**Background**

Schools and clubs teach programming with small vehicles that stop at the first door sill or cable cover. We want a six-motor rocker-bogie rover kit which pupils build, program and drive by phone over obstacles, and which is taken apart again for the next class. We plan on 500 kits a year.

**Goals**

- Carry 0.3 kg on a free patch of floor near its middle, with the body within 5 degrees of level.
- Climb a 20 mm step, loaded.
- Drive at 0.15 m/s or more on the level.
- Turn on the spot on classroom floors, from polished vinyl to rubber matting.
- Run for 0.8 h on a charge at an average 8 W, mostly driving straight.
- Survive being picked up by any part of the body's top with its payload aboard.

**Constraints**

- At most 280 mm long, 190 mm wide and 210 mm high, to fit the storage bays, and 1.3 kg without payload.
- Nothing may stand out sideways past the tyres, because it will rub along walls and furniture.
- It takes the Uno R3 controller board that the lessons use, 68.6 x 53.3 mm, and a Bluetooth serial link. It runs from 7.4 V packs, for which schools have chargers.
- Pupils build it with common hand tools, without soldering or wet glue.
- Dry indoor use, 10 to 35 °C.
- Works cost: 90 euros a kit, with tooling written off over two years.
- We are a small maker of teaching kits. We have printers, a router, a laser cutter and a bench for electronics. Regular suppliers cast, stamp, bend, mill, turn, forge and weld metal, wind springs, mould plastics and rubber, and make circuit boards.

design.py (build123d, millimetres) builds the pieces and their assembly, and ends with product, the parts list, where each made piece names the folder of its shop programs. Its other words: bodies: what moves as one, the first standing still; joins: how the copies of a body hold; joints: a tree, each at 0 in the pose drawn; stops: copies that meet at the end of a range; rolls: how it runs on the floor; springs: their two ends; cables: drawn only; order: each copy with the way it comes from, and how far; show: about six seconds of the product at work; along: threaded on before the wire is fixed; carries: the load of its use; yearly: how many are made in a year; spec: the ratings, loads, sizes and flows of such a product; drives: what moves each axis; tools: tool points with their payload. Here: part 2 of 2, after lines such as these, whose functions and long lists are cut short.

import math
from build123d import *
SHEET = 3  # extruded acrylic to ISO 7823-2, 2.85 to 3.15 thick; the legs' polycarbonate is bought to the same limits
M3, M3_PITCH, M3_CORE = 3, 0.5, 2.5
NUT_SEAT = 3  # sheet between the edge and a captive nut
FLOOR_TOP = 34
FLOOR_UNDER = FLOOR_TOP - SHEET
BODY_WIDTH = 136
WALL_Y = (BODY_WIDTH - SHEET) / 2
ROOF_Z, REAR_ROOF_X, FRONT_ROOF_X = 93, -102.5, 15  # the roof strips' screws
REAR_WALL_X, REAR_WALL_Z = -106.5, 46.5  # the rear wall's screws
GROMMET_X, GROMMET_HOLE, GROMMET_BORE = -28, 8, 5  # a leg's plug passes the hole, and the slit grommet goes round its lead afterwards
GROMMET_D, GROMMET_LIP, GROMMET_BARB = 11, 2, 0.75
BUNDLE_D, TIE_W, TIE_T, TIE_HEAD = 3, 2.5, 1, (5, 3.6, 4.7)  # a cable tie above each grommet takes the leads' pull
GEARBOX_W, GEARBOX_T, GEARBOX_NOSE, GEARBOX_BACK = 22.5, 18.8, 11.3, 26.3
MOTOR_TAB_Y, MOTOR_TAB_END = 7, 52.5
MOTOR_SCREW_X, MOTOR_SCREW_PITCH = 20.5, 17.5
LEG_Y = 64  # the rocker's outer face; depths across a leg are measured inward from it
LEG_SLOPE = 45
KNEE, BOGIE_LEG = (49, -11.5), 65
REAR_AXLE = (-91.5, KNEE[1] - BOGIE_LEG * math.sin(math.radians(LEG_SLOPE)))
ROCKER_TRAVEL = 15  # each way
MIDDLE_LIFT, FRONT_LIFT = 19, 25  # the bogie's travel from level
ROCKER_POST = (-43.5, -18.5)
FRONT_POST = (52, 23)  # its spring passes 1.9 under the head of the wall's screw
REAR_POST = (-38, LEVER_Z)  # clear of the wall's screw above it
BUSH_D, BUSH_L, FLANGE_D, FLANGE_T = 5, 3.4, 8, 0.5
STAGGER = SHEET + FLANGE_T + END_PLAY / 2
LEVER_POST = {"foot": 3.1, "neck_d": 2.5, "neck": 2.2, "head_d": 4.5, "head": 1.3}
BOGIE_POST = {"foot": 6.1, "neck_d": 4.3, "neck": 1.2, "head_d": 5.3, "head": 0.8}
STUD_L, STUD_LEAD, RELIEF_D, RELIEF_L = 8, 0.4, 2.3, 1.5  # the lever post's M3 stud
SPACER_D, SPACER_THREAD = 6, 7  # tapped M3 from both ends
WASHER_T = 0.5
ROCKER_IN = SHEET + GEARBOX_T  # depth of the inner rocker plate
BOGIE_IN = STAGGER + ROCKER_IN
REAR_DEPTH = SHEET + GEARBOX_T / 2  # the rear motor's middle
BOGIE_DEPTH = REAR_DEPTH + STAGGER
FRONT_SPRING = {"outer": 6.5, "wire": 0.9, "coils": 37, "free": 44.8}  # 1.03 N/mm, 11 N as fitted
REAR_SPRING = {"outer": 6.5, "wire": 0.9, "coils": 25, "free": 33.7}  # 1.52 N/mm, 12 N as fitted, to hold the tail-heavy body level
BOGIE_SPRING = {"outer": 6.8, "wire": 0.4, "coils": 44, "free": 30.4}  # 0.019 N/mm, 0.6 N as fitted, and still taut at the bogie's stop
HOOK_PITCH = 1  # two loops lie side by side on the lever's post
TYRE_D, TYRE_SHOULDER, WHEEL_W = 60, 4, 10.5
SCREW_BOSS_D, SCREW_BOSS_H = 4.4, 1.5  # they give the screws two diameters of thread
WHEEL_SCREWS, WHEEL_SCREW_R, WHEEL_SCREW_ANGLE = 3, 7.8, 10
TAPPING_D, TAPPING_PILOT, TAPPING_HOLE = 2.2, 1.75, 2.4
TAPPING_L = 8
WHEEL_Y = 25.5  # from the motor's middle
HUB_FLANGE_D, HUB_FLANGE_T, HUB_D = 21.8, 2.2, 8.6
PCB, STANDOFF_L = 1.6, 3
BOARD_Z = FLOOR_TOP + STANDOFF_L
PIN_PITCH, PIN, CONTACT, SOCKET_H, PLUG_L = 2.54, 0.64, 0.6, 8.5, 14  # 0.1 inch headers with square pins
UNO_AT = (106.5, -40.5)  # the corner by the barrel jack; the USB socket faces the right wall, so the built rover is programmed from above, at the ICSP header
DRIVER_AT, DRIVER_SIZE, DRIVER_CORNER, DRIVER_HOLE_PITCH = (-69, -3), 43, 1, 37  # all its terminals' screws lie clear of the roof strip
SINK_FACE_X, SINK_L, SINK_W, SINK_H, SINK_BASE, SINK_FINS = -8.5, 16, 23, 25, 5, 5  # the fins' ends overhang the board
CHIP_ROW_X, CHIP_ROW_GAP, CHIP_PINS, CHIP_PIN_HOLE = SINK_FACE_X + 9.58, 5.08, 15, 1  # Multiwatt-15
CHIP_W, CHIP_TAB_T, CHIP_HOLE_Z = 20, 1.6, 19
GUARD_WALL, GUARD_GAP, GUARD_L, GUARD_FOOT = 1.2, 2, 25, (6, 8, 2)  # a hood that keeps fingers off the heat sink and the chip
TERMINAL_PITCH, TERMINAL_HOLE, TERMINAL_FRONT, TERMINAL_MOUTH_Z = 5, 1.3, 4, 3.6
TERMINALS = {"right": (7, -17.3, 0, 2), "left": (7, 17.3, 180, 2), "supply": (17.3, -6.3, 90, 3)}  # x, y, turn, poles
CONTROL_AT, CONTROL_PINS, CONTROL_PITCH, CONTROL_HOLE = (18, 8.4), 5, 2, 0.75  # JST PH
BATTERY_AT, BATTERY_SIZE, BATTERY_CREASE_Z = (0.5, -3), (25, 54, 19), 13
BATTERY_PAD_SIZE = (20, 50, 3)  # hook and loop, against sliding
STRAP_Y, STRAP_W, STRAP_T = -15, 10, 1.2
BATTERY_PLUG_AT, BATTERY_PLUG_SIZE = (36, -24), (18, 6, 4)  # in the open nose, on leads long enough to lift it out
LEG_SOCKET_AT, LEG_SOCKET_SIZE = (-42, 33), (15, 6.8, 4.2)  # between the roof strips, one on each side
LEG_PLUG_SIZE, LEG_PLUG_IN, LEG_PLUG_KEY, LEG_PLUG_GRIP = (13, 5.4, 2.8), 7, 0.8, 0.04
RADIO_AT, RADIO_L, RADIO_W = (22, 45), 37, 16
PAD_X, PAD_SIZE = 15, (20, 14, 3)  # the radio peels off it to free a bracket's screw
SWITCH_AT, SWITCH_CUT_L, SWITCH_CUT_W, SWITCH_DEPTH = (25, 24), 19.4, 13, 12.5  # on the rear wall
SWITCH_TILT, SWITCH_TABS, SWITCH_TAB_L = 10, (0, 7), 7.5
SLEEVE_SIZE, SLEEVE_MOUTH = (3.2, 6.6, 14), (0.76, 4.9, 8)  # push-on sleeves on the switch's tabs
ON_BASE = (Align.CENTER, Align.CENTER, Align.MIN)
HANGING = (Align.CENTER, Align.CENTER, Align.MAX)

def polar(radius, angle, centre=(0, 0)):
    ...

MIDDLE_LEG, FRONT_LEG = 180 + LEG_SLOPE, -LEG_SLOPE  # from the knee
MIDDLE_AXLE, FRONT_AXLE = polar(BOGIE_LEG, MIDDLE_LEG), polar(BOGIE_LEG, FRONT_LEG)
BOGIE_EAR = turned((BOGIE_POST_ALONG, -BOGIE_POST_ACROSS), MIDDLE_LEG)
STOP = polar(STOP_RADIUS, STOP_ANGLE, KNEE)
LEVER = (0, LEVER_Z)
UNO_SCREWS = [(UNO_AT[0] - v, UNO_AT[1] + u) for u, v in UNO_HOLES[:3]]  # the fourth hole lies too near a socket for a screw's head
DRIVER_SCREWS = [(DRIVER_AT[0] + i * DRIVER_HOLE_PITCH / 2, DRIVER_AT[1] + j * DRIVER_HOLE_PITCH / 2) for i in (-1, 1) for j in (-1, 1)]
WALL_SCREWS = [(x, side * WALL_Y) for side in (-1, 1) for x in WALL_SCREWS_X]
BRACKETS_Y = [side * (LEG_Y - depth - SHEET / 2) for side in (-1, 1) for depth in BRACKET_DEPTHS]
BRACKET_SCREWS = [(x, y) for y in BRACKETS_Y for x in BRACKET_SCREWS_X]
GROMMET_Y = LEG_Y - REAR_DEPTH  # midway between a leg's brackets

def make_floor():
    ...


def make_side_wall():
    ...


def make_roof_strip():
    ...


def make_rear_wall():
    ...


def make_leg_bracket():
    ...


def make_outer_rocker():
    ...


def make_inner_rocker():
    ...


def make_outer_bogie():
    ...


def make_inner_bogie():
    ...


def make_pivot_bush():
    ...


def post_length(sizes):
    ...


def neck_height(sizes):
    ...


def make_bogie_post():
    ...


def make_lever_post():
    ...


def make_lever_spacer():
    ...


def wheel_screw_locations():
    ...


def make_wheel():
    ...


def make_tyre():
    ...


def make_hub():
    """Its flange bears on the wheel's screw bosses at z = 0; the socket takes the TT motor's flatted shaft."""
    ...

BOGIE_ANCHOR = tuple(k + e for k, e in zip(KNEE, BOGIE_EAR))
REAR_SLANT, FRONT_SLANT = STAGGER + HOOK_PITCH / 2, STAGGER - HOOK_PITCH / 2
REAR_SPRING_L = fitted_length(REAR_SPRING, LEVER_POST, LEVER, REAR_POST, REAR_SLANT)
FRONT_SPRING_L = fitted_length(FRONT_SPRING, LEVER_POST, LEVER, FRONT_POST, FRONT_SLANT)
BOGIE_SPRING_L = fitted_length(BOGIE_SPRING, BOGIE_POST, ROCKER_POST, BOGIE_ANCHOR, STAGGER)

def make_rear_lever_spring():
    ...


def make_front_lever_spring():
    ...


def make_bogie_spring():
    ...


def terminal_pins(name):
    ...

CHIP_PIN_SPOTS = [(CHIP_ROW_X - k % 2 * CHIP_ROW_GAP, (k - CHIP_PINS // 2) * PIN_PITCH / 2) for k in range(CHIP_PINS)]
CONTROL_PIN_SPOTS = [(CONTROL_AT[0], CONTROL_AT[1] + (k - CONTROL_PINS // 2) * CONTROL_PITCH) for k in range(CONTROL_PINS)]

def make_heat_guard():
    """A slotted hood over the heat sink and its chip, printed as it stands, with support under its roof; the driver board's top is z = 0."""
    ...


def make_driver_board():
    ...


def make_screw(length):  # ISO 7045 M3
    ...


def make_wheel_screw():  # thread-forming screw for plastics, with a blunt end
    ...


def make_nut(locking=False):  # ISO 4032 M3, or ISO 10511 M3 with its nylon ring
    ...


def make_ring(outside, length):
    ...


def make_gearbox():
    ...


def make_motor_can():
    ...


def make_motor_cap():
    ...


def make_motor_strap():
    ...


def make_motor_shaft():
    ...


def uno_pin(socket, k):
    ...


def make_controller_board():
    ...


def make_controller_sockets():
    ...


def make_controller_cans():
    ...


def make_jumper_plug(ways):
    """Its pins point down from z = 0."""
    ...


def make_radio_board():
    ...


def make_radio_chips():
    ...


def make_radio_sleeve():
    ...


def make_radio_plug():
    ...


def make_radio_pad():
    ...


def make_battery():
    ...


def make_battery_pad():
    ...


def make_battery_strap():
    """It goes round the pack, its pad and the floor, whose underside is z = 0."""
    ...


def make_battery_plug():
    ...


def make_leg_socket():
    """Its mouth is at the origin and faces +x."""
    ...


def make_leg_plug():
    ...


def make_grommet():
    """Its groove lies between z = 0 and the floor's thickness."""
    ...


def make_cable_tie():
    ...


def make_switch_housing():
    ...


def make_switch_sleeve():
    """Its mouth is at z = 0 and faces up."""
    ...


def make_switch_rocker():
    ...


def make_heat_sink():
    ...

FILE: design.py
def make_bridge_tab():
    with BuildPart() as chip:
        with BuildSketch(Plane.YZ.offset(SINK_FACE_X)) as plate:
            with Locations((0, 4.5)):
                Rectangle(CHIP_W, 17.5, align=(Align.CENTER, Align.MIN))
            chamfer(plate.vertices().group_by(Axis.Y)[-1], 2)
            with Locations((0, CHIP_HOLE_Z)):
                Circle(1.85, mode=Mode.SUBTRACT)
        extrude(amount=CHIP_TAB_T)
    return chip.part


def make_bridge_body():
    with BuildPart() as chip:
        with Locations((SINK_FACE_X + CHIP_TAB_T, 0, 4.5)):
            Box(3.4, CHIP_W, 10.7, align=(Align.MIN, Align.CENTER, Align.MIN))
        for x, y in CHIP_PIN_SPOTS:
            with Locations((x, y, -PCB - 1)):
                Box(0.5, 0.7, PCB + 4, align=ON_BASE)
            with Locations((CHIP_ROW_X - CHIP_ROW_GAP - 0.25, y, 2.5)):
                Box(x - CHIP_ROW_X + CHIP_ROW_GAP + 0.5, 0.7, 0.5, align=(Align.MIN, Align.CENTER, Align.MIN))
                Box(0.5, 0.7, 2, align=(Align.MIN, Align.CENTER, Align.MIN))
    return chip.part


def make_terminal_housing(poles):
    """The wires enter from -y."""
    with BuildPart() as housing:
        with BuildSketch(Plane.YZ):
            Polygon((-TERMINAL_FRONT, 0), (3.6, 0), (3.6, 6.4), (3.2, 10), (1.4 - TERMINAL_FRONT, 10), (-TERMINAL_FRONT, 6.4), align=None)
        extrude(amount=poles * TERMINAL_PITCH / 2, both=True)
        with GridLocations(TERMINAL_PITCH, 0, poles, 1):
            with Locations((0, -TERMINAL_FRONT, 1.2)):
                Box(3.8, TERMINAL_FRONT + 2.4, 5.2, align=(Align.CENTER, Align.MIN, Align.MIN), mode=Mode.SUBTRACT)
            with Locations((0, 0, 10)):
                Hole(1.9, 4)
            Cylinder(0.5, 4, mode=Mode.SUBTRACT)
    return housing.part


def make_terminal_clamps(poles):
    with BuildPart() as clamps:
        with GridLocations(TERMINAL_PITCH, 0, poles, 1):
            with Locations((0, 0, 1.2)):
                Box(3.8, 4.8, 5.2, align=ON_BASE)
                Cylinder(0.5, PCB + 2.4, align=HANGING)
            with Locations((0, -1, TERMINAL_MOUTH_Z)):
                Box(3, 4.8, 3.2, mode=Mode.SUBTRACT)
            with Locations((0, 0, 6.4)):
                Cylinder(1.8, 2.6, align=ON_BASE)
            with Locations((0, 0, 9)):
                Box(4, 0.6, 1.6, mode=Mode.SUBTRACT)
    return clamps.part


def make_control_socket():
    with BuildPart() as socket:
        Box(4.5, (CONTROL_PINS + 1) * CONTROL_PITCH, 6, align=ON_BASE)
        with Locations((0, 0, 1.5)):
            Box(3.3, CONTROL_PINS * CONTROL_PITCH + 1, 6, align=ON_BASE, mode=Mode.SUBTRACT)
        with Locations((2, 0, 1.5)):
            Box(1, 3 * CONTROL_PITCH, 6, align=ON_BASE, mode=Mode.SUBTRACT)  # keyway
        with GridLocations(0, CONTROL_PITCH, 1, CONTROL_PINS):
            Box(0.5, 0.5, PCB + 1, align=HANGING)
    return socket.part


def make_control_plug():
    with BuildPart() as plug:
        with Locations((0, 0, 1.5)):
            Box(3.34, CONTROL_PINS * CONTROL_PITCH + 1, 6.5, align=ON_BASE)
        with Locations((1.9, 0, 1.5)):
            Box(0.6, 3 * CONTROL_PITCH - 0.2, 6.5, align=ON_BASE)  # key
    return plug.part


# ---------------------------------------------------------------- places
RIGHT, LEFT = -1, 1
SIDES = {"right": RIGHT, "left": LEFT}
BODY = Pos(0, 0, TYRE_D / 2 - REAR_AXLE[1])
ROCKER = BODY
BOGIE = ROCKER * Pos(KNEE[0], 0, KNEE[1])
UPRIGHT, OVER = Rot(90, 0, 0), Rot(180, 0, 0)
OUT, IN = 1, -1
# station: link, its frame, axle, direction from the axle to the motor, depth of the motor's middle, turn of the wheels
STATIONS = {"rear": ("rocker", ROCKER, REAR_AXLE, LEG_SLOPE, REAR_DEPTH, 282),
            "middle": ("bogie", BOGIE, MIDDLE_AXLE, MIDDLE_LEG - 180, BOGIE_DEPTH, 134),
            "front": ("bogie", BOGIE, FRONT_AXLE, FRONT_LEG + 180, BOGIE_DEPTH, 226)}
DRIVES = [(side, station) for side in SIDES for station in STATIONS]
UNO = BODY * Pos(*UNO_AT, BOARD_Z + PCB) * Rot(0, 0, 90)
DRIVER = BODY * Pos(*DRIVER_AT, BOARD_Z + PCB)
RADIO = BODY * Pos(*RADIO_AT, FLOOR_TOP + PAD_SIZE[2] + 0.3)
RADIO_PLUG = RADIO * Pos(RADIO_L / 2, 0, PCB + PIN_PITCH / 2)
BATTERY = BODY * Pos(*BATTERY_AT, FLOOR_TOP + BATTERY_PAD_SIZE[2])
LEG_SOCKETS = {name: BODY * Pos(LEG_SOCKET_AT[0] + LEG_SOCKET_SIZE[0] / 2, side * LEG_SOCKET_AT[1], FLOOR_TOP + LEG_SOCKET_SIZE[2] / 2) for name, side in SIDES.items()}
REAR_WALL = BODY * Plane((REAR_WALL_X + SHEET / 2, 0, REAR_WALL_Z), x_dir=(0, -1, 0), z_dir=(-1, 0, 0)).location
SWITCH = REAR_WALL * Pos(*SWITCH_AT, SHEET)
STRIPS = [BODY * Pos(REAR_ROOF_X, 0, ROOF_Z - SHEET / 2) * Rot(0, 0, -90), BODY * Pos(FRONT_ROOF_X, 0, ROOF_Z - SHEET / 2) * Rot(0, 0, 90), REAR_WALL]
SINGLE_PLUGS = {"5 V": ("power", 1), "ground": ("power", 6), "enable": ("high", 5)}
DOUBLE_PLUGS = {"right bridge": ("high", 8.5), "left bridge": ("low", 0.5), "radio data": ("low", 6.5), "radio supply": ("power", 4.5)}


def on_leg(frame, side, spot, depth, way):
    """A place on a leg, at a depth from its outer face, whose z axis points out of the leg or into it."""
    return frame * Pos(spot[0], side * (LEG_Y - depth), spot[1]) * Rot(-90 * side * way, 0, 0)


def plate(frame, y):
    return frame * Pos(0, y + SHEET / 2, 0) * UPRIGHT


def leg_plates(frame, depth):
    return [plate(frame, side * (LEG_Y - depth - SHEET / 2)) for side in SIDES.values()]


def axle(side, station):
    _, frame, (x, z), _, depth, _ = STATIONS[station]
    return frame * Pos(x, SIDES[side] * (LEG_Y - depth), z) * UPRIGHT


def motor(side, station):
    """On both legs its peg lies in the outer plate."""
    return axle(side, station) * Rot(0, 0, STATIONS[station][3] + 180) * (OVER if side == "right" else Location())


def shaft(side, station):
    return axle(side, station) * Rot(0, 0, STATIONS[station][5])


def terminal(name):
    x, y, turn, _ = TERMINALS[name]
    return DRIVER * Pos(x, y) * Rot(0, 0, turn)


def jumper(socket, k):
    return UNO * Pos(*uno_pin(socket, k), SOCKET_H)


def spring_place(sizes, post, side, start, end, depth, slant):
    """From the neck of one post, at a depth in the leg, to that of another, which lies further in by the slant."""
    along = Vector(end[0] - start[0], -side * slant, end[1] - start[1])
    hook = Plane((start[0], side * (LEG_Y - depth), start[1]), x_dir=Vector(0, 1, 0).cross(along), z_dir=along)
    return ROCKER * hook.location * Pos(0, 0, -(post["neck_d"] + sizes["wire"]) / 2)


def bolted(frame, side, spot, head, nut):
    """A screw and its nut on a leg, by the depths at which they bear."""
    way = OUT if head < nut else IN
    return on_leg(frame, side, spot, head, way), on_leg(frame, side, spot, nut, -way)


def captive(screw):
    """A screw through one sheet and its nut in the slot of another."""
    return screw, screw * Pos(0, 0, -SHEET - NUT_SEAT) * OVER


BUSH_H = FLANGE_T + BUSH_L
WHEELS = [shaft(*drive) * flip * Pos(0, 0, WHEEL_Y) for drive in DRIVES for flip in (Rot(0, 0, 0), OVER)]
HUBS = [place * Pos(0, 0, -SCREW_BOSS_H) for place in WHEELS]
GROMMETS = [BODY * Pos(GROMMET_X, side * GROMMET_Y, FLOOR_UNDER) for side in SIDES.values()]
# pivot: spot on the rocker, depth of the bush's flange, way that its spigot points, depths of the screw's head and of its nut
PIVOTS = {"outer main": ((0, 0), SHEET, IN, 0, SHEET + BUSH_H + WASHER_T),
          "outer knee": (KNEE, SHEET, IN, 0, SHEET + BUSH_H + WASHER_T),
          "inner main": ((0, 0), ROCKER_IN, OUT, ROCKER_IN + SHEET, ROCKER_IN - BUSH_H - WASHER_T),
          "inner knee": (KNEE, ROCKER_IN + SHEET, IN, ROCKER_IN, ROCKER_IN + SHEET + BUSH_H + WASHER_T),
          "stop": (STOP, ROCKER_IN + SHEET, IN, ROCKER_IN, ROCKER_IN + SHEET + BUSH_H + WASHER_T)}
PIVOT_BUSHES = [on_leg(ROCKER, side, spot, depth, way) for side in SIDES.values() for spot, depth, way, _, _ in PIVOTS.values()]
PIVOT_BOLTS = [bolted(ROCKER, side, spot, head, nut) for side in SIDES.values() for spot, _, _, head, nut in PIVOTS.values()]
# A side's three lever posts stand out from its outer bracket, on nuts, and from its lever, screwed into the spacer.
# Its two bogie posts point into the leg from the outer plates, each on a screw.
LEVER_ANCHORS = (BODY, REAR_POST, STAGGER), (BODY, FRONT_POST, STAGGER), (ROCKER, LEVER, 0)
BOGIE_ANCHORS = (ROCKER, ROCKER_POST, 0), (BOGIE, BOGIE_EAR, STAGGER)
LEVER_POSTS = [on_leg(frame, side, spot, depth, OUT) for side in SIDES.values() for frame, spot, depth in LEVER_ANCHORS]
ANCHOR_NUTS = [on_leg(frame, side, spot, depth + SHEET, IN) for side in SIDES.values() for frame, spot, depth in LEVER_ANCHORS[:2]]
LEVER_SCREWS = [on_leg(ROCKER, side, LEVER, ROCKER_IN + SHEET, IN) for side in SIDES.values()]
BOGIE_POSTS = [on_leg(frame, side, spot, depth + SHEET, IN) for side in SIDES.values() for frame, spot, depth in BOGIE_ANCHORS]
POST_SCREWS = [on_leg(frame, side, spot, depth, OUT) for side in SIDES.values() for frame, spot, depth in BOGIE_ANCHORS]
MOTOR_BOLTS = [bolted(frame, SIDES[side], polar(end * MOTOR_SCREW_PITCH / 2, slope + 90, polar(MOTOR_SCREW_X, slope, spot)), depth - REAR_DEPTH, depth + REAR_DEPTH)
               for side in SIDES for _, frame, spot, slope, depth, _ in STATIONS.values() for end in (-1, 1)]
STRIP_BOLTS = [captive(strip * Pos(end * BODY_WIDTH / 2, 0, SHEET / 2) * Rot(0, end * 90, 0) * Rot(0, 0, 90)) for strip in STRIPS for end in (-1, 1)]
WALL_BOLTS = [captive(BODY * Pos(*spot, FLOOR_UNDER) * OVER) for spot in WALL_SCREWS]
BRACKET_BOLTS = [captive(BODY * Pos(*spot, FLOOR_TOP)) for spot in BRACKET_SCREWS]
BOARD_BOLTS = [(BODY * Pos(*spot, BOARD_Z + PCB), BODY * Pos(*spot, FLOOR_UNDER) * OVER) for spot in UNO_SCREWS + DRIVER_SCREWS[2:]]
# The driver's rear screws lie under a roof strip: they go in from below, and their nuts hold the heat sink's guard too.
GUARD_BOLTS = [(BODY * Pos(*spot, FLOOR_UNDER) * OVER, BODY * Pos(*spot, BOARD_Z + PCB + GUARD_FOOT[2])) for spot in DRIVER_SCREWS[:2]]
LEVER_NECK = -neck_height(LEVER_POST)
REAR_SPRINGS = [spring_place(REAR_SPRING, LEVER_POST, side, LEVER, REAR_POST, LEVER_NECK - HOOK_PITCH / 2, REAR_SLANT) for side in SIDES.values()]
FRONT_SPRINGS = [spring_place(FRONT_SPRING, LEVER_POST, side, LEVER, FRONT_POST, LEVER_NECK + HOOK_PITCH / 2, FRONT_SLANT) for side in SIDES.values()]
BOGIE_SPRINGS = [spring_place(BOGIE_SPRING, BOGIE_POST, side, ROCKER_POST, BOGIE_ANCHOR, SHEET + neck_height(BOGIE_POST), STAGGER) for side in SIDES.values()]

if __name__ == "__main__":
    side_wall, roof_strip, leg_bracket = make_side_wall(), make_roof_strip(), make_leg_bracket()
    outer_rocker, inner_rocker, outer_bogie, inner_bogie = make_outer_rocker(), make_inner_rocker(), make_outer_bogie(), make_inner_bogie()
    pivot_bush, bogie_post, lever_post, lever_spacer = make_pivot_bush(), make_bogie_post(), make_lever_post(), make_lever_spacer()
    wheel, tyre, hub, wheel_screw = make_wheel(), make_tyre(), make_hub(), make_wheel_screw()
    rear_lever_spring, front_lever_spring, bogie_spring = make_rear_lever_spring(), make_front_lever_spring(), make_bogie_spring()
    gearbox, motor_can, motor_cap, motor_strap, motor_shaft = make_gearbox(), make_motor_can(), make_motor_cap(), make_motor_strap(), make_motor_shaft()
    screw = {length: make_screw(length) for length in (6, 8, 10, 12, 16, 30)}
    nut, locknut, washer, standoff = make_nut(), make_nut(locking=True), make_ring(7, WASHER_T), make_ring(6, STANDOFF_L)
    single_plug, double_plug = make_jumper_plug(1), make_jumper_plug(2)
    grommet, cable_tie, leg_socket, leg_plug = make_grommet(), make_cable_tie(), make_leg_socket(), make_leg_plug()
    motor_terminal, motor_clamps = make_terminal_housing(2), make_terminal_clamps(2)
    switch_sleeve = make_switch_sleeve()
    assembly = Compound(children=[
        BODY * Pos(0, 0, FLOOR_UNDER) * make_floor(),  # Floor-1
        *[plate(BODY, side * WALL_Y) * side_wall for side in SIDES.values()],  # Side wall
        *[place * roof_strip for place in STRIPS[:2]],  # Roof strip
        REAR_WALL * make_rear_wall(),  # Rear wall-1
        *[plate(BODY, y) * leg_bracket for y in BRACKETS_Y],  # Leg bracket
        *[place * outer_rocker for place in leg_plates(ROCKER, 0)],  # Outer rocker
        *[place * inner_rocker for place in leg_plates(ROCKER, ROCKER_IN)],  # Inner rocker
        *[place * outer_bogie for place in leg_plates(BOGIE, STAGGER)],  # Outer bogie
        *[place * inner_bogie for place in leg_plates(BOGIE, BOGIE_IN)],  # Inner bogie
        *[place * pivot_bush for place in PIVOT_BUSHES],  # Pivot bush
        *[place * bogie_post for place in BOGIE_POSTS],  # Bogie post
        *[place * lever_post for place in LEVER_POSTS],  # Lever post
        *[on_leg(ROCKER, side, LEVER, SHEET, IN) * lever_spacer for side in SIDES.values()],  # Lever spacer
        *[place * rear_lever_spring for place in REAR_SPRINGS],  # Rear lever spring
        *[place * front_lever_spring for place in FRONT_SPRINGS],  # Front lever spring
        *[place * bogie_spring for place in BOGIE_SPRINGS],  # Bogie spring
        *[motor(*drive) * gearbox for drive in DRIVES],  # Gearbox
        *[motor(*drive) * motor_can for drive in DRIVES],  # Motor can
        *[motor(*drive) * motor_cap for drive in DRIVES],  # Motor cap
        *[motor(*drive) * motor_strap for drive in DRIVES],  # Motor strap
        *[shaft(*drive) * motor_shaft for drive in DRIVES],  # Motor shaft
        *[place * wheel for place in WHEELS],  # Wheel
        *[place * tyre for place in WHEELS],  # Tyre
        *[place * hub for place in HUBS],  # Hub
        *[place * spot * Pos(0, 0, -HUB_FLANGE_T) * OVER * wheel_screw for place in HUBS for spot in wheel_screw_locations()],  # Wheel screw
        *[head * screw[30] for head, _ in MOTOR_BOLTS],  # Motor screw
        *[seat * locknut for _, seat in MOTOR_BOLTS],  # Motor nut
        *[head * screw[12] for head, _ in PIVOT_BOLTS],  # Pivot screw
        *[seat * locknut for _, seat in PIVOT_BOLTS],  # Pivot nut
        *[place * Pos(0, 0, BUSH_H) * washer for place in PIVOT_BUSHES],  # Pivot washer
        *[place * screw[8] for place in POST_SCREWS],  # Post screw
        *[place * locknut for place in ANCHOR_NUTS],  # Anchor nut
        *[place * screw[8] for place in LEVER_SCREWS],  # Lever screw
        *[head * screw[10] for head, _ in STRIP_BOLTS + BRACKET_BOLTS],  # Panel screw
        *[head * screw[12] for head, _ in WALL_BOLTS],  # Wall screw
        *[seat * nut for _, seat in STRIP_BOLTS + BRACKET_BOLTS + WALL_BOLTS],  # Captive nut
        *[head * screw[12] for head, _ in BOARD_BOLTS],  # Board screw
        *[head * screw[16] for head, _ in GUARD_BOLTS],  # Guard screw
        *[seat * locknut for _, seat in BOARD_BOLTS + GUARD_BOLTS],  # Board nut
        *[BODY * Pos(*spot, FLOOR_TOP) * standoff for spot in UNO_SCREWS + DRIVER_SCREWS],  # Board spacer
        UNO * make_controller_board(),  # Controller board-1
        UNO * make_controller_sockets(),  # Controller sockets-1
        UNO * make_controller_cans(),  # Controller cans-1
        *[jumper(*pin) * single_plug for pin in SINGLE_PLUGS.values()],  # Single plug
        *[jumper(*pin) * double_plug for pin in DOUBLE_PLUGS.values()],  # Double plug
        DRIVER * Pos(0, 0, -PCB) * make_driver_board(),  # Driver board-1
        DRIVER * make_bridge_body(),  # Bridge chip-1
        DRIVER * make_bridge_tab(),  # Bridge tab-1
        DRIVER * make_heat_sink(),  # Heat sink-1
        DRIVER * make_heat_guard(),  # Heat guard-1
        DRIVER * Pos(SINK_FACE_X + CHIP_TAB_T, 0, CHIP_HOLE_Z) * Rot(0, 90, 0) * screw[6],  # Sink screw-1
        *[terminal(side) * motor_terminal for side in SIDES],  # Motor terminal
        *[terminal(side) * motor_clamps for side in SIDES],  # Motor clamps
        terminal("supply") * make_terminal_housing(3),  # Supply terminal-1
        terminal("supply") * make_terminal_clamps(3),  # Supply clamps-1
        DRIVER * Pos(*CONTROL_AT) * make_control_socket(),  # Control socket-1
        DRIVER * Pos(*CONTROL_AT) * make_control_plug(),  # Control plug-1
        BODY * Pos(PAD_X, RADIO_AT[1], FLOOR_TOP) * make_radio_pad(),  # Radio pad-1
        RADIO * make_radio_board(),  # Radio board-1
        RADIO * make_radio_chips(),  # Radio chips-1
        RADIO * make_radio_sleeve(),  # Radio sleeve-1
        RADIO_PLUG * make_radio_plug(),  # Radio plug-1
        BODY * Pos(*BATTERY_AT, FLOOR_TOP) * make_battery_pad(),  # Battery pad-1
        BATTERY * make_battery(),  # Battery-1
        BODY * Pos(BATTERY_AT[0], STRAP_Y, FLOOR_UNDER) * make_battery_strap(),  # Battery strap-1
        BODY * Pos(*BATTERY_PLUG_AT, FLOOR_TOP) * make_battery_plug(),  # Battery plug-1
        *[place * leg_socket for place in LEG_SOCKETS.values()],  # Leg socket
        *[place * leg_plug for place in LEG_SOCKETS.values()],  # Leg plug
        *[place * grommet for place in GROMMETS],  # Grommet
        *[place * Pos(0, 0, SHEET + GROMMET_LIP + TIE_HEAD[2] / 2) * cable_tie for place in GROMMETS],  # Cable tie
        SWITCH * make_switch_housing(),  # Switch housing-1
        *[SWITCH * Pos(x, 0, -SWITCH_DEPTH) * switch_sleeve for x in SWITCH_TABS],  # Switch sleeve
        SWITCH * Pos(0, 0, 1) * Rot(0, SWITCH_TILT, 0) * make_switch_rocker(),  # Switch rocker-1
    ])


# ---------------------------------------------------------------- the product
def point(place, *at):
    return [round(v, 3) for v in (place * Pos(*at or (0, 0, 0))).position]


def way(place, *direction):
    return [round(v, 5) for v in (place * Pos(*direction)).position - place.position]


def copies(piece, *numbers):
    return [f"{piece}-{n}" for n in numbers]


def share(piece, each, k, first=0):
    """The k-th set of a piece's copies."""
    return copies(piece, *range(first + k * each + 1, first + (k + 1) * each + 1))


def acrylic(folder):
    return {"folder": folder, "material": "acrylic", "finish": "#0b0b0d plastic"}


def polycarbonate(folder):
    return {"folder": folder, "material": "pc", "finish": "#0b0b0d plastic"}


def unit(name, material, finish, grams, **more):
    return {"bought": name, "material": material, "finish": finish, "grams": grams, **more}


def m3_thread(male, start, end):
    return {"male": male, "d": M3, "pitch": M3_PITCH, "from": [0, 0, start], "to": [0, 0, end]}


TT = "TT gear motor 1:120, 3-6 V, 80 rpm, 1 A stall, shaft on both sides, with suppressor"
LEG_CONNECTOR = "wire-to-wire {}, JST RCY, 2 poles, keyed, 3 A"
CONTROLLER = "Arduino Uno R3 controller board, 5 V"
BLUETOOTH = "Bluetooth serial module HC-06 on a carrier with level shifter, 5 V"
BRIDGE = "dual H-bridge L298N, Multiwatt-15, 2 A a channel, 3 A peak"
MAIN_SWITCH = "rocker switch 21 x 15, 1-pole, 10 A, for panels to 3 mm"
TERMINAL = "terminal block, {} poles, pcb 5.00 mm, 10 A"
GREEN, BLACK, BLUE = "#7ed321 plastic", "black plastic", "#1560c8 plastic"

pieces = {
    "Floor": acrylic("floor"), "Side wall": acrylic("side_wall"), "Roof strip": acrylic("roof_strip"), "Rear wall": acrylic("rear_wall"),
    "Leg bracket": polycarbonate("leg_bracket"), "Outer rocker": polycarbonate("outer_rocker"), "Inner rocker": polycarbonate("inner_rocker"),
    "Outer bogie": polycarbonate("outer_bogie"), "Inner bogie": polycarbonate("inner_bogie"),
    "Pivot bush": {"folder": "pivot_bush", "material": "brass C360", "finish": "nickel"},
    "Bogie post": {"folder": "bogie_post", "material": "brass C360", "finish": "nickel", "threads": [m3_thread(False, 0, post_length(BOGIE_POST))]},
    "Lever post": {"folder": "lever_post", "material": "brass C360", "finish": "nickel", "threads": [m3_thread(True, -STUD_L, -RELIEF_L)]},
    "Lever spacer": {"folder": "lever_spacer", "material": "brass C360", "finish": "nickel",
                     "threads": [m3_thread(False, 0, SPACER_THREAD), m3_thread(False, GEARBOX_T, GEARBOX_T - SPACER_THREAD)]},
    "Rear lever spring": {"folder": "rear_lever_spring", "material": "spring steel", "finish": "polished steel"},
    "Front lever spring": {"folder": "front_lever_spring", "material": "spring steel", "finish": "polished steel"},
    "Bogie spring": {"folder": "bogie_spring", "material": "stainless steel 304", "finish": "polished steel"},
    "Wheel": {"folder": "wheel", "material": "ABS", "finish": GREEN},
    "Hub": {"folder": "hub", "material": "ABS", "finish": GREEN},
    "Tyre": {"folder": "tyre", "material": "rubber NR", "finish": "black rubber"},
    "Driver board": {"folder": "driver_board", "material": "FR4", "finish": "#a01820 plastic"},
    "Heat guard": {"folder": "heat_guard", "material": "ABS", "finish": BLACK},
    "Gearbox": unit(TT, "abs", "#f2cf1d plastic", 11),
    "Motor can": unit(TT, "zinc steel", "zinc steel", 15),
    "Motor cap": unit(TT, "nylon", BLACK, 2),
    "Motor strap": unit(TT, "pc", "clear", 0.4, flexible=True),
    "Motor shaft": unit(TT, "nylon", "white plastic", 1),
    "Wheel screw": {"bought": f"TAPPING {TAPPING_D}x{TAPPING_L}"},
    "Motor screw": {"bought": "ISO7045 M3x30"}, "Motor nut": {"bought": "ISO10511 M3"},
    "Pivot screw": {"bought": "ISO7045 M3x12"}, "Pivot nut": {"bought": "ISO10511 M3"}, "Pivot washer": {"bought": "ISO7089 M3"},
    "Post screw": {"bought": "ISO7045 M3x8"}, "Lever screw": {"bought": "ISO7045 M3x8"}, "Anchor nut": {"bought": "ISO10511 M3"},
    # Panel and wall screws are plain and go in finger-tight, 0.03 N m: their 50 N press a captive nut on its two ledges with 8 MPa.
    "Panel screw": {"bought": "ISO7045 M3x10"}, "Wall screw": {"bought": "ISO7045 M3x12"}, "Sink screw": {"bought": "ISO7045 M3x6"}, "Captive nut": {"bought": "ISO4032 M3"},
    "Board screw": {"bought": "ISO7045 M3x12"}, "Guard screw": {"bought": "ISO7045 M3x16"}, "Board nut": {"bought": "ISO10511 M3"},
    "Board spacer": unit("round spacer M3 x 3, bore 3.2, outside 6, nylon", "pa6", BLACK, 0.07),
    "Controller board": unit(CONTROLLER, "FR4", "#1c4f8c plastic", 13),
    "Controller sockets": unit(CONTROLLER, "nylon", BLACK, 7),
    "Controller cans": unit(CONTROLLER, "steel", "nickel", 5),
    "Single plug": unit("jumper plug 2.54 mm, 1 pin", "nylon", BLACK, 0.15),
    "Double plug": unit("jumper plug 2.54 mm, 2 pins", "nylon", BLACK, 0.3),
    "Bridge chip": unit(BRIDGE, "epoxy", BLACK, 2.5),
    "Bridge tab": unit(BRIDGE, "copper", "tin", 4),
    "Heat sink": unit("heat sink 23 x 16 x 25, 16 K/W, tapped M3, with thermal paste", "aluminium 6063-T6", "black paint", 11.5,
                      threads=[{"male": False, "d": M3, "pitch": M3_PITCH, "from": [SINK_FACE_X, 0, CHIP_HOLE_Z], "to": [SINK_FACE_X - SINK_BASE - 1, 0, CHIP_HOLE_Z]}]),
    "Motor terminal": unit(TERMINAL.format(2), "pa66", BLUE, 0.5), "Motor clamps": unit(TERMINAL.format(2), "brass", "tin", 1.2),
    "Supply terminal": unit(TERMINAL.format(3), "pa66", BLUE, 0.8), "Supply clamps": unit(TERMINAL.format(3), "brass", "tin", 1.8),
    "Control socket": unit("board connector JST PH, 5 pins", "pa66", "white plastic", 0.3),
    "Control plug": unit("cable plug JST PH, 5 ways", "pa66", "white plastic", 0.3),
    "Radio pad": unit("self-adhesive hook-and-loop pads 20 x 14, a pair", "fabric", "black fabric", 0.3),
    "Radio board": unit(BLUETOOTH, "FR4", "#4f7a5c plastic", 2.6),
    "Radio chips": unit(BLUETOOTH, "epoxy", BLACK, 0.6),
    "Radio sleeve": unit(BLUETOOTH, "pvc", "clear", 0.4),
    "Radio plug": unit("jumper socket plug 2.54 mm, 4 ways", "nylon", BLACK, 0.6),
    "Battery": unit("lithium polymer battery pack 2S, 7.4 V, 1000 mAh, 6 A, with protection board and thermistor", "lithium cell", "#8d929b plastic", 55),
    "Battery pad": unit("self-adhesive hook-and-loop pads 20 x 50, a pair", "fabric", "black fabric", 1),
    "Battery strap": unit("hook-and-loop strap 10 x 130", "fabric", "black fabric", 1, flexible=True),
    "Battery plug": unit("battery plug and socket, 2 poles, keyed, 5 A", "nylon", BLACK, 1),
    "Leg socket": unit(LEG_CONNECTOR.format("socket"), "nylon", BLACK, 0.4), "Leg plug": unit(LEG_CONNECTOR.format("plug"), "nylon", BLACK, 0.3),
    "Grommet": unit("slit push-in rubber grommet for an 8 mm hole, 8 x 5, 3 mm panel", "rubber", "black rubber", 0.4),
    "Cable tie": unit("cable tie 2.5 x 100, nylon, 80 N", "pa66", BLACK, 0.1, flexible=True),
    "Switch housing": unit(MAIN_SWITCH, "pa66", BLACK, 2.8), "Switch rocker": unit(MAIN_SWITCH, "pa66", BLACK, 0.9),
    "Switch sleeve": unit("insulated push-on sleeve for a 4.8 x 0.8 tab, crimped on a 20 AWG lead", "pa66", BLACK, 0.8),
}

UP, DOWN, FORWARD, BACK, ACROSS = [0, 0, 1], [0, 0, -1], [1, 0, 0], [-1, 0, 0], [0, 1, 0]
bodies, joints, stops, springs, drives, joins = {"body": []}, [], [], [], [], []


def motor_parts(n):
    return [f"{part}-{n}" for part in ("Gearbox", "Motor can", "Motor cap", "Motor strap")]


def post_parts(n):
    return [f"{part}-{n}" for part in ("Bogie post", "Post screw")]


def station_parts(n):
    return motor_parts(n) + share("Motor screw", 2, n - 1) + share("Motor nut", 2, n - 1)


for k, (name, side) in enumerate(SIDES.items()):
    n, rocker, bogie = k + 1, f"{name} rocker", f"{name} bogie"
    bodies[rocker] = [f"{piece}-{n}" for piece in ("Outer rocker", "Inner rocker", "Lever spacer", "Lever screw")] + station_parts(3 * k + 1)
    bodies[rocker] += [copy for piece in ("Pivot bush", "Pivot screw", "Pivot nut", "Pivot washer") for copy in share(piece, 5, k)]
    bodies[rocker] += post_parts(2 * k + 1) + [f"Lever post-{3 * n}", f"Bogie spring-{n}"]
    bodies[bogie] = [f"Outer bogie-{n}", f"Inner bogie-{n}"] + post_parts(2 * k + 2) + station_parts(3 * k + 2) + station_parts(3 * k + 3)
    joints += [{"name": rocker, "type": "hinge", "on": "body", "moves": rocker, "at": point(on_leg(ROCKER, side, (0, 0), REAR_DEPTH, OUT)), "axis": ACROSS, "range": [-ROCKER_TRAVEL, ROCKER_TRAVEL], "lifted": True},
               {"name": bogie, "type": "hinge", "on": rocker, "moves": bogie, "at": point(on_leg(ROCKER, side, KNEE, BOGIE_DEPTH, OUT)), "axis": ACROSS, "range": [-FRONT_LIFT, MIDDLE_LIFT], "lifted": True}]
    stops += [{"joint": rocker, "at": end, "between": [f"Lever spacer-{n}", f"Leg bracket-{2 * k + 1}"]} for end in joints[-2]["range"]]
    stops += [{"joint": bogie, "at": end, "between": [f"Inner bogie-{n}", f"Pivot bush-{5 * n}"]} for end in joints[-1]["range"]]
    for piece, place, length, far_end in (("Rear lever spring", REAR_SPRINGS[k], REAR_SPRING_L, "body"), ("Front lever spring", FRONT_SPRINGS[k], FRONT_SPRING_L, "body"),
                                          ("Bogie spring", BOGIE_SPRINGS[k], BOGIE_SPRING_L, bogie)):
        springs.append({"copy": f"{piece}-{n}", "from": [rocker, point(place)], "to": [far_end, point(place, 0, 0, length)]})

for k, (side, station) in enumerate(DRIVES):
    name = f"{side} {station} wheels"
    bodies[name] = [f"Motor shaft-{k + 1}"] + share("Wheel", 2, k) + share("Tyre", 2, k) + share("Hub", 2, k) + share("Wheel screw", 2 * WHEEL_SCREWS, k)
    joints.append({"name": name, "type": "hinge", "on": f"{side} {STATIONS[station][0]}", "moves": name, "at": point(axle(side, station)), "axis": ACROSS})
    # The motor gives 0.17 N m at 1 A and idles at 0.16 A. Behind the bridge it stalls with 0.12 N m alone, 0.1 with a second motor of its side and 0.085 with both. The heat sink sets the rated torque.
    drives.append({"joint": name, "by": [f"Gearbox-{k + 1}", f"Motor shaft-{k + 1}"], "rated": 0.02, "peak": 0.1, "speed": 420})
    for m in (2 * k + 1, 2 * k + 2):
        joins.append([f"Hub-{m}", f"Motor shaft-{k + 1}", "press"])
        joins.append([f"Tyre-{m}", f"Wheel-{m}", "press"])

bodies["switch"] = ["Switch rocker-1"]
joints.append({"name": "main switch", "type": "hinge", "on": "body", "moves": "switch", "at": point(SWITCH, 0, 0, 1), "axis": way(SWITCH, 0, 1, 0),
               "range": [-2 * SWITCH_TILT, 0], "holds_by": ["Switch rocker-1", "Switch housing-1"]})
joins += [[part, "Driver board-1", "solder"] for part in ("Bridge chip-1", "Motor clamps-1", "Motor clamps-2", "Supply clamps-1", "Control socket-1")]

joins += [[part, "Controller board-1", "solder"] for part in ("Controller sockets-1", "Controller cans-1")]
# The plugs are held by their sockets' contact springs and come out by hand
joins += [[plug, "Controller sockets-1", "press"] for plug in copies("Single plug", 1, 2, 3) + copies("Double plug", 1, 2, 3, 4)]
joins += [["Control plug-1", "Control socket-1", "press"], ["Radio plug-1", "Radio chips-1", "press"], *[[f"Leg plug-{n}", f"Leg socket-{n}", "press"] for n in (1, 2)]]
joins += [[f"Switch sleeve-{n}", "Switch housing-1", "press"] for n in (1, 2)]
joins += [["Radio pad-1", "Floor-1", "glue"], ["Radio sleeve-1", "Radio pad-1", "glue"], ["Battery pad-1", "Floor-1", "glue"], ["Battery-1", "Battery pad-1", "glue"]]
joins += [["Battery strap-1", "Battery-1", "tie"], ["Battery strap-1", "Floor-1", "tie"]]  # it closes on itself by hook and loop
joins += [[part, "Floor-1", "rests"] for part in ("Battery plug-1", "Leg socket-1", "Leg socket-2")]
joins += [["Switch housing-1", "Rear wall-1", "snap"], ["Grommet-1", "Floor-1", "snap"], ["Grommet-2", "Floor-1", "snap"]]
joins += [[f"Cable tie-{n}", f"Grommet-{n}", "rests"] for n in (1, 2)]  # it is drawn tight round the two leads and bears on the grommet

# ---- order of assembly
def put(names, source=None, travel=30):
    return {"put": names, "from": source, "travel": travel} if source else {"put": names}


def wheel_group(n):
    outward, inward = way(WHEELS[n - 1], 0, 0, 1), way(WHEELS[n - 1], 0, 0, -1)
    return {"group": f"wheel {n}", "steps": [put([f"Wheel-{n}"]), put([f"Tyre-{n}"], outward), put([f"Hub-{n}"], inward), put(share("Wheel screw", WHEEL_SCREWS, n - 1), inward)]}


def leg_groups(k, name, side):
    """A leg is built lying on its outer face. Each screw goes in first and guides what follows; the motors' screws stand 8 proud and lead the inner plates on."""
    n, outward, inward = k + 1, [0, side, 0], [0, -side, 0]
    pivots = lambda piece, *numbers: copies(piece, *[5 * k + m for m in numbers])
    bracket = [put([f"Leg bracket-{2 * n - 1}"]), put(copies("Lever post", 3 * k + 1, 3 * k + 2), outward), put(share("Anchor nut", 2, k), inward)]
    inner = [put([f"Inner rocker-{n}"]), put(pivots("Pivot screw", 3), inward), put(pivots("Pivot bush", 3), outward), put([f"Leg bracket-{2 * n}"], outward),
             put(pivots("Pivot washer", 3), outward), put(pivots("Pivot nut", 3), outward),
             put(pivots("Pivot screw", 4, 5), outward), put(pivots("Pivot bush", 4, 5), inward), put([f"Inner bogie-{n}"], inward),
             put(pivots("Pivot washer", 4, 5), inward), put(pivots("Pivot nut", 4, 5), inward)]
    steps = [put([f"Outer rocker-{n}"]), put(pivots("Pivot screw", 1, 2), outward), put(pivots("Pivot bush", 1, 2), inward), put([f"@{name} outer bracket"], inward), put([f"Outer bogie-{n}"], inward),
             put(pivots("Pivot washer", 1, 2), inward), put(pivots("Pivot nut", 1, 2), inward),
             put(share("Post screw", 2, k) + [f"Lever post-{3 * n}"], outward), put(share("Bogie post", 2, k) + [f"Lever spacer-{n}"], inward),
             put(share("Motor screw", 6, k), outward, 40), *[put(motor_parts(m) + [f"Motor shaft-{m}"], inward, 45) for m in range(3 * k + 1, 3 * k + 4)],
             put([f"@{name} inner plates"], inward), put(share("Motor nut", 6, k) + [f"Lever screw-{n}"], inward),
             {"put": [f"Bogie spring-{n}"], "path": [[0, -side * 2, 0], [-15, 0, -30]]},
             *[put([f"@wheel {m}"], way(WHEELS[m - 1], 0, 0, 1)) for m in range(6 * k + 1, 6 * k + 7)]]
    return [{"group": f"{name} outer bracket", "steps": bracket}, {"group": f"{name} inner plates", "steps": inner}, {"group": f"{name} leg", "steps": steps}]


def leg_fitting(k, name, side):
    """A leg's nuts go into their slots once it stands in the floor, and its lever springs are hooked on last."""
    n, outward, inward = k + 1, [0, side, 0], [0, -side, 0]
    return [put([f"@{name} leg"], DOWN), put(share("Captive nut", 2, 2 * k, 6), outward), put(share("Captive nut", 2, 2 * k + 1, 6), inward, 12), put(share("Panel screw", 4, k, 6), UP),
            put([f"Grommet-{n}"], UP), {"put": [f"Cable tie-{n}"], "in_place": "tied"}, put([f"Leg plug-{n}"], FORWARD, 8),
            put([f"Front lever spring-{n}"], outward), put([f"Rear lever spring-{n}"], outward)]


OVER_NOSE = [0.8, 0, 0.6]
order = [*[wheel_group(n) for n in range(1, len(WHEELS) + 1)],
         *[group for k, (name, side) in enumerate(SIDES.items()) for group in leg_groups(k, name, side)],
         {"group": "driver", "steps": [put(["Driver board-1"]), put(["Bridge chip-1", "Bridge tab-1"], UP), put(["Motor terminal-1", "Motor clamps-1"], UP), put(["Motor terminal-2", "Motor clamps-2"], UP),
                                       put(["Supply terminal-1", "Supply clamps-1"], UP), put(["Control socket-1"], UP), put(["Heat sink-1"], BACK), put(["Sink screw-1"], FORWARD)]},
         {"group": "cabin", "steps": [put(["Side wall-1"]), put(["Roof strip-1", "Roof strip-2", "Rear wall-1"], [0, LEFT, 0]), put(["Side wall-2"], [0, LEFT, 0]),
                                      put(copies("Captive nut", 1, 2, 3, 4), UP), put(copies("Captive nut", 5, 6), BACK), put(copies("Panel screw", 2, 3, 6), [0, RIGHT, 0]), put(copies("Panel screw", 1, 4, 5), [0, LEFT, 0]),
                                      put(copies("Captive nut", 15, 16), [0, RIGHT, 0]), put(copies("Captive nut", 17, 18), [0, LEFT, 0]), put(["Switch housing-1", "Switch rocker-1"], BACK)]},
         put(["Floor-1"]), put(share("Board spacer", len(BOARD_BOLTS + GUARD_BOLTS), 0), UP), put(["Controller board-1", "Controller sockets-1", "Controller cans-1"], UP), put(["@driver"], UP),
         put(share("Board screw", 5, 0), UP), put(copies("Guard screw", 1, 2) + share("Board nut", 5, 0), DOWN), put(["Heat guard-1"], UP, 40), put(copies("Board nut", 6, 7), UP),
         put(["Battery pad-1"], UP), put(["Battery-1"], UP), {"put": ["Battery strap-1"], "in_place": "threaded"},
         put(["Battery plug-1", "Leg socket-1", "Leg socket-2"], UP),  # their leads are screwed into the terminals while the floor is open
         *[put([plug], UP) for plug in copies("Single plug", 1, 2, 3) + copies("Double plug", 1, 2, 3, 4) + ["Control plug-1"]],
         put(["@cabin"], UP, 80), put(share("Wall screw", 4, 0), DOWN),
         put(copies("Switch sleeve", 1, 2), FORWARD, 12),  # by hand through the open roof
         *[step for k, (name, side) in enumerate(SIDES.items()) for step in leg_fitting(k, name, side)],
         put(["Radio pad-1"], OVER_NOSE, 100), put(["Radio board-1", "Radio chips-1", "Radio sleeve-1"], OVER_NOSE, 100), put(["Radio plug-1"], FORWARD, 10)]

# ---- wiring
SIGNAL_D, MOTOR_LEAD_D, SUPPLY_D = 1.4, 1.4, 1.8  # 26 AWG jumpers, 22 AWG motor leads, 20 AWG battery leads
PAIR_PITCH = MOTOR_LEAD_D + 0.1
RED, WHITE, GREY, BROWN, YELLOW, PURPLE = (f"{colour} plastic" for colour in ("#c8323c", "white", "#9a9aa2", "#5a4038", "#e6dc5a", "#5c4a86"))


def lead(finish, d, start, route, end):
    """A wire between two ends, each (body, place whose z axis points along the wire), through (body, point) on its way."""
    stations = [(start[0], point(start[1])), *route, (end[0], point(end[1]))]
    spots = [Vector(at) for _, at in stations]
    ways = [list(((b - a).normalized() + (c - b).normalized()).normalized()) for a, b, c in zip(spots, spots[1:], spots[2:])]
    ways = [way(start[1], 0, 0, 1), *ways, way(end[1], 0, 0, -1)]
    return {"d": d, "finish": finish, "through": [[body, at, [round(v, 3) for v in along]] for (body, at), along in zip(stations, ways)]}


def in_body(*spots):
    return [("body", point(BODY, *spot)) for spot in spots]


def at_terminal(name, pole, aside=0, up=0):
    return "body", terminal(name) * Pos((pole - (TERMINALS[name][3] - 1) / 2) * TERMINAL_PITCH + aside, 0, TERMINAL_MOUTH_Z + up) * UPRIGHT


def at_jumper(socket, k):
    return "body", jumper(socket, k) * Pos(0, 0, PLUG_L)


def at_control(pin):
    return "body", DRIVER * Pos(*CONTROL_PIN_SPOTS[pin], 8)


def at_switch(tab_number):
    return "body", SWITCH * Pos(SWITCH_TABS[tab_number], 0, -SWITCH_DEPTH - SLEEVE_SIZE[2]) * OVER


def at_battery_plug(end, pole):
    return "body", BODY * Pos(BATTERY_PLUG_AT[0] + end * BATTERY_PLUG_SIZE[0] / 2, BATTERY_PLUG_AT[1] + pole * 1.25, FLOOR_TOP + BATTERY_PLUG_SIZE[2] / 2) * Rot(0, end * 90, 0)


def at_motor(name, station, pole, outward=0):
    """A tab takes up to two wires, side by side."""
    return f"{name} {STATIONS[station][0]}", motor(name, station) * Pos(-MOTOR_TAB_END, SIDES[name] * (1 - 2 * pole) * MOTOR_TAB_Y, -outward * PAIR_PITCH / 2) * Rot(0, -90, 0)


def at_leg_connector(name, x, pole):
    return "body", LEG_SOCKETS[name] * Pos(x, SIDES[name] * (2 * pole - 1) * 1.25, 0) * Rot(0, math.copysign(90, x), 0)


# A leg's three motors are soldered in parallel, from tab to tab. The ways are (x, z, depth) on a link, for the red and the white wire; they pass close by each pivot, and a bow there gives them slack.
FRONT_TO_MIDDLE = [(-1, -8.5, 15), (-7.5, -2.2, 15)], [(7.5, -2.2, 17.2), (1, -8.5, 17.2)]
MIDDLE_TO_KNEE = [(-10.5, 2, 16.5), (-13, 8, 15.5)], [(-1.5, -7, 15), (-3, 1, 14.5), (-10, 8, 14)]
KNEE_TO_REAR = [(22, -1, 15), (10, -6, 15), (-10, -6, 15), (-25, -1, 15), (-42, -3, 15), (-54, -9.5, 13.5)], [(22, -1, 13.5), (10, -7.5, 13.5), (-10, -7.5, 13.5), (-25, -3, 13.5), (-38, -7, 14), (-46, -14, 13.5), (-47.5, -20, 12.5)]
REAR_TO_PIVOT = [(-54, -8.5, 11), (-40, -0.5, 11), (-22, 1, 11.6)], [(-48.5, -19, 14.5), (-45, -10, 16), (-34, -3.5, 16.5), (-20, -1, 14)]
# From the cable tie, a leg's lead makes a loop of slack before its plug; so does the socket's lead before its terminal.
PLUG_LOOPS = {"right": [(-31, -53, 52), (-38, -50, 58), (-36, -42, 61), (-24, -37, 56), (-17, -34, 46), (-20, -33, 38)],
              "left": [(-33, 53, 54), (-46, 55, 60), (-52, 48, 61), (-40, 39, 58), (-24, 35, 54), (-17, 34, 45), (-20, 33, 38)]}
SOCKET_LOOPS = {"right": [(-57, -38, 37), (-66, -52, 39), (-80, -56, 43), (-95, -52, 54), (-87, -47, 66), (-78, -44, 58), (-71, -41, 47)],
                "left": [(-56, 38, 39), (-60, 50, 52), (-70, 55, 58), (-83, 50, 52), (-75, 41, 45)]}


def motor_leads(name, pole):
    side, finish, lane = SIDES[name], (RED, WHITE)[pole], (pole - 0.5) * PAIR_PITCH
    on = lambda link, frame, spots: [(f"{name} {link}", point(frame, x, side * (LEG_Y - depth), z)) for x, z, depth in spots[pole]]
    beside = lambda spots: in_body(*[(x, y + side * lane, z + lane / 2) for x, y, z in spots])
    rising = in_body(*[(x, side * (GROMMET_Y - lane), z) for x, z in ((-11, 7), (-19, 15), (GROMMET_X + 1, 22), (GROMMET_X, 28.5), (GROMMET_X, 36), (GROMMET_X, 44))])
    before_terminal = in_body((DRIVER_AT[0] + terminal_pins(name)[pole][0], DRIVER_AT[1] + side * 31, 42.5))
    return [lead(finish, MOTOR_LEAD_D, at_motor(name, "front", pole), on("bogie", BOGIE, FRONT_TO_MIDDLE), at_motor(name, "middle", pole, 1 - 2 * pole)),
            lead(finish, MOTOR_LEAD_D, at_motor(name, "middle", pole, 2 * pole - 1), on("bogie", BOGIE, MIDDLE_TO_KNEE) + on("rocker", ROCKER, KNEE_TO_REAR), at_motor(name, "rear", pole, 2 * pole - 1)),
            lead(finish, MOTOR_LEAD_D, at_motor(name, "rear", pole, 1 - 2 * pole), on("rocker", ROCKER, REAR_TO_PIVOT) + rising + beside(PLUG_LOOPS[name]), at_leg_connector(name, LEG_PLUG_SIZE[0] - LEG_PLUG_IN, pole)),
            lead(finish, MOTOR_LEAD_D, at_leg_connector(name, -LEG_SOCKET_SIZE[0], pole), beside(SOCKET_LOOPS[name]) + before_terminal, at_terminal(name, pole))]


def battery_lead(finish, x, pole):
    """It loops once in the nose."""
    loop = [(x + BATTERY_AT[0] + 3, -38 + pole, 41), (18, -45 + pole, 48), (32, -45 + pole, 53), (46, -39 + pole, 55), (51 - pole / 2, -30, 52), (51.5, BATTERY_PLUG_AT[1] + pole * 1.25, 43)]
    return lead(finish, SUPPLY_D, ("body", BATTERY * Pos(x, -BATTERY_SIZE[1] / 2, 3) * UPRIGHT), in_body(*loop), at_battery_plug(1, pole))


def control_lead(finish, socket, k, pin):
    y = 1.5 * pin
    start = UNO_AT[1] + uno_pin(socket, k)[0]
    return lead(finish, SIGNAL_D, at_jumper(socket, k), in_body((54.5, start + 1, 73), (46, 8 + y, 81), (14, 11 + y, 84), (-28, 8 + y, 79), (-48.5, 2 + 2 * pin, 60)), at_control(pin))


def radio_lead(finish, pin, socket, k, tail):
    """The radio's jumpers are coiled once above the controller."""
    centre, radius, lane = Vector(91, 13, 65) + Vector(-1.2, 0.9, 0) * (pin - 1.5), 11.5 + 0.7 * pin, (pin - 1.5) * PIN_PITCH
    coil = [tuple(centre + Vector(0.7, 0.9, 0) * polar(radius, a)[0] + Vector(0, 0, polar(radius, a)[1]) + Vector(0.8, -0.6, 0) * (a / 120)) for a in range(0, 361, 60)]
    return lead(finish, SIGNAL_D, ("body", RADIO_PLUG * Pos(PLUG_L, lane, 0) * Rot(0, 90, 0)), in_body((72, 44 + lane, 42), (94, 38 + lane, 52), *coil, *tail), at_jumper(socket, k))


# Supply: 7.4 V from the battery (6 A), 1.1 A running, 2.3 A in a turn and 3.9 A at most, through its keyed plug, the main switch (which is also the stop) and the driver's resettable fuse (holds 2.6 A, trips by 5 A) to the L298N.
# Logic: 5 V, 0.2 A, from the driver's regulator to the bridge and, by the white jumper into IOREF, which is the Uno's 5 V rail, to the controller and its radio; the grey jumper is the return.
# Motors: bridge A feeds the three right motors and bridge B the three left ones, each side by one red and white pair through its keyed plug (3 A).
# The driver chops each bridge at 1.85 A, in a stall and on reversing, and lowers that limit as its heat sink nears 85 C; running, the chip loses 2.3 W and a bare sink is at 62 C in a room at 25 C; under its guard it is still to be measured.
# Control: D9 and D8 drive bridge A, D7 and D6 bridge B, with PWM on D9 and D6; D12 (red jumper) enables both and is pulled low on the driver.
# Radio: its TXD (grey) goes to D0 and its RXD (purple) to D1. There are no brakes or encoders.
cables = [
    *[wire for name in SIDES for pole in (0, 1) for wire in motor_leads(name, pole)],
    battery_lead(RED, 4, -1), battery_lead(BLACK, 7, 1),
    lead(RED, SUPPLY_D, at_battery_plug(-1, -1), in_body((21, -31, 36), (20, -44, 36), (10, -50, 37), (-8, -45, 44), (-30, -28, 52), (-56, -30, 62), (-76, -32, 69)), at_switch(1)),
    lead(RED, SUPPLY_D, at_switch(0), in_body((-66, -24, 69), (-42, -23, 62), (-29, -18, 51), (-37.5, -14.3, 42.7)), at_terminal("supply", 0)),
    lead(BLACK, SUPPLY_D, at_battery_plug(-1, 1), in_body((18.5, -30, 36), (17.5, -42, 36), (8, -46, 36), (-8, -38, 37), (-19, -25, 38), (-29, -12, 40), (-39.5, -9.5, 41.5)), at_terminal("supply", 1, 0, -0.7)),
    lead(GREY, SIGNAL_D, at_jumper("power", 6), in_body((100, 2, 71), (87, -3, 79), (66, -6, 80), (38, -12, 76), (10, -18, 71), (-22, -14, 58), (-39.5, -9.5, 44.5)), at_terminal("supply", 1, 0, 0.9)),
    lead(WHITE, SIGNAL_D, at_jumper("power", 1), in_body((102, -15, 69), (97, -26, 65), (90, -37, 53), (82, -51, 47), (67, -55, 44), (48, -43, 41), (24, -37, 46), (0, -37, 50), (-19, -24, 46), (-27, -7, 43), (-39.5, -4.3, 42.3)), at_terminal("supply", 2)),
    lead(RED, SIGNAL_D, at_jumper("high", 5), in_body((61, -9.5, 67), (69, -10, 62), (78, -15, 51), (83, -31, 46), (79, -49, 45), (66, -53, 41), (48, -45, 38.5), (24, -40, 42), (0, -40, 47), (-26, -25, 54), (-43.5, -4, 61), (-50, 1, 55)), at_control(0)),
    control_lead(WHITE, "high", 8, 1), control_lead(GREY, "high", 9, 2), control_lead(BROWN, "low", 0, 3), control_lead(RED, "low", 1, 4),
    radio_lead(YELLOW, 0, "power", 4, [(104, 18, 77), (104, 6, 75)]), radio_lead(WHITE, 1, "power", 5, [(103, 20, 79), (104, 8, 77)]),
    radio_lead(GREY, 2, "low", 7, [(95, 22, 77), (76, 21.5, 73), (61, 23, 70)]), radio_lead(PURPLE, 3, "low", 6, [(94, 24, 79), (75, 19, 76), (61, 20.5, 71)]),
]


def drive(distance, seconds, **suspension):
    """A stretch of the show."""
    return {"move": {"roll": distance, **{name.replace("_", " "): angle for name, angle in suspension.items()}}, "seconds": seconds, "steady": True}


product = {
    "name": "Rocker-bogie rover kit with six motors and twelve wheels",
    "yearly": 500,
    "pieces": pieces, "bodies": bodies, "joins": joins, "joints": joints, "stops": stops, "springs": springs, "drives": drives, "cables": cables, "order": order,
    "rolls": {"along": FORWARD, "wheels": [[f"{side} {station} wheels", *share("Tyre", 2, k)] for k, (side, station) in enumerate(DRIVES)]},
    "tools": [{"on": "Floor-1", "at": point(BODY, 33, 0, FLOOR_TOP), "payload_kg": 0.3}],  # the free floor between battery and controller
    "carries": [{"on": ["Floor-1"], "newtons": 3}],
    "show": [{"move": {"main switch": -2 * SWITCH_TILT}, "seconds": 0.4}, drive(100, 0.6),
             drive(190, 0.6, right_bogie=-7), drive(280, 0.6, right_bogie=7, left_bogie=-7), drive(370, 0.6, right_bogie=-4, right_rocker=4, left_bogie=7),
             drive(460, 0.6, right_bogie=0, right_rocker=0, left_bogie=-4, left_rocker=4), drive(550, 0.6, left_bogie=0, left_rocker=0),
             drive(630, 0.6), drive(460, 1.2)],
    "spec": {"size": [246, 165, 184], "grams": 1100, "volts": 7.4, "watts": 8, "run_hours": 0.8},
}
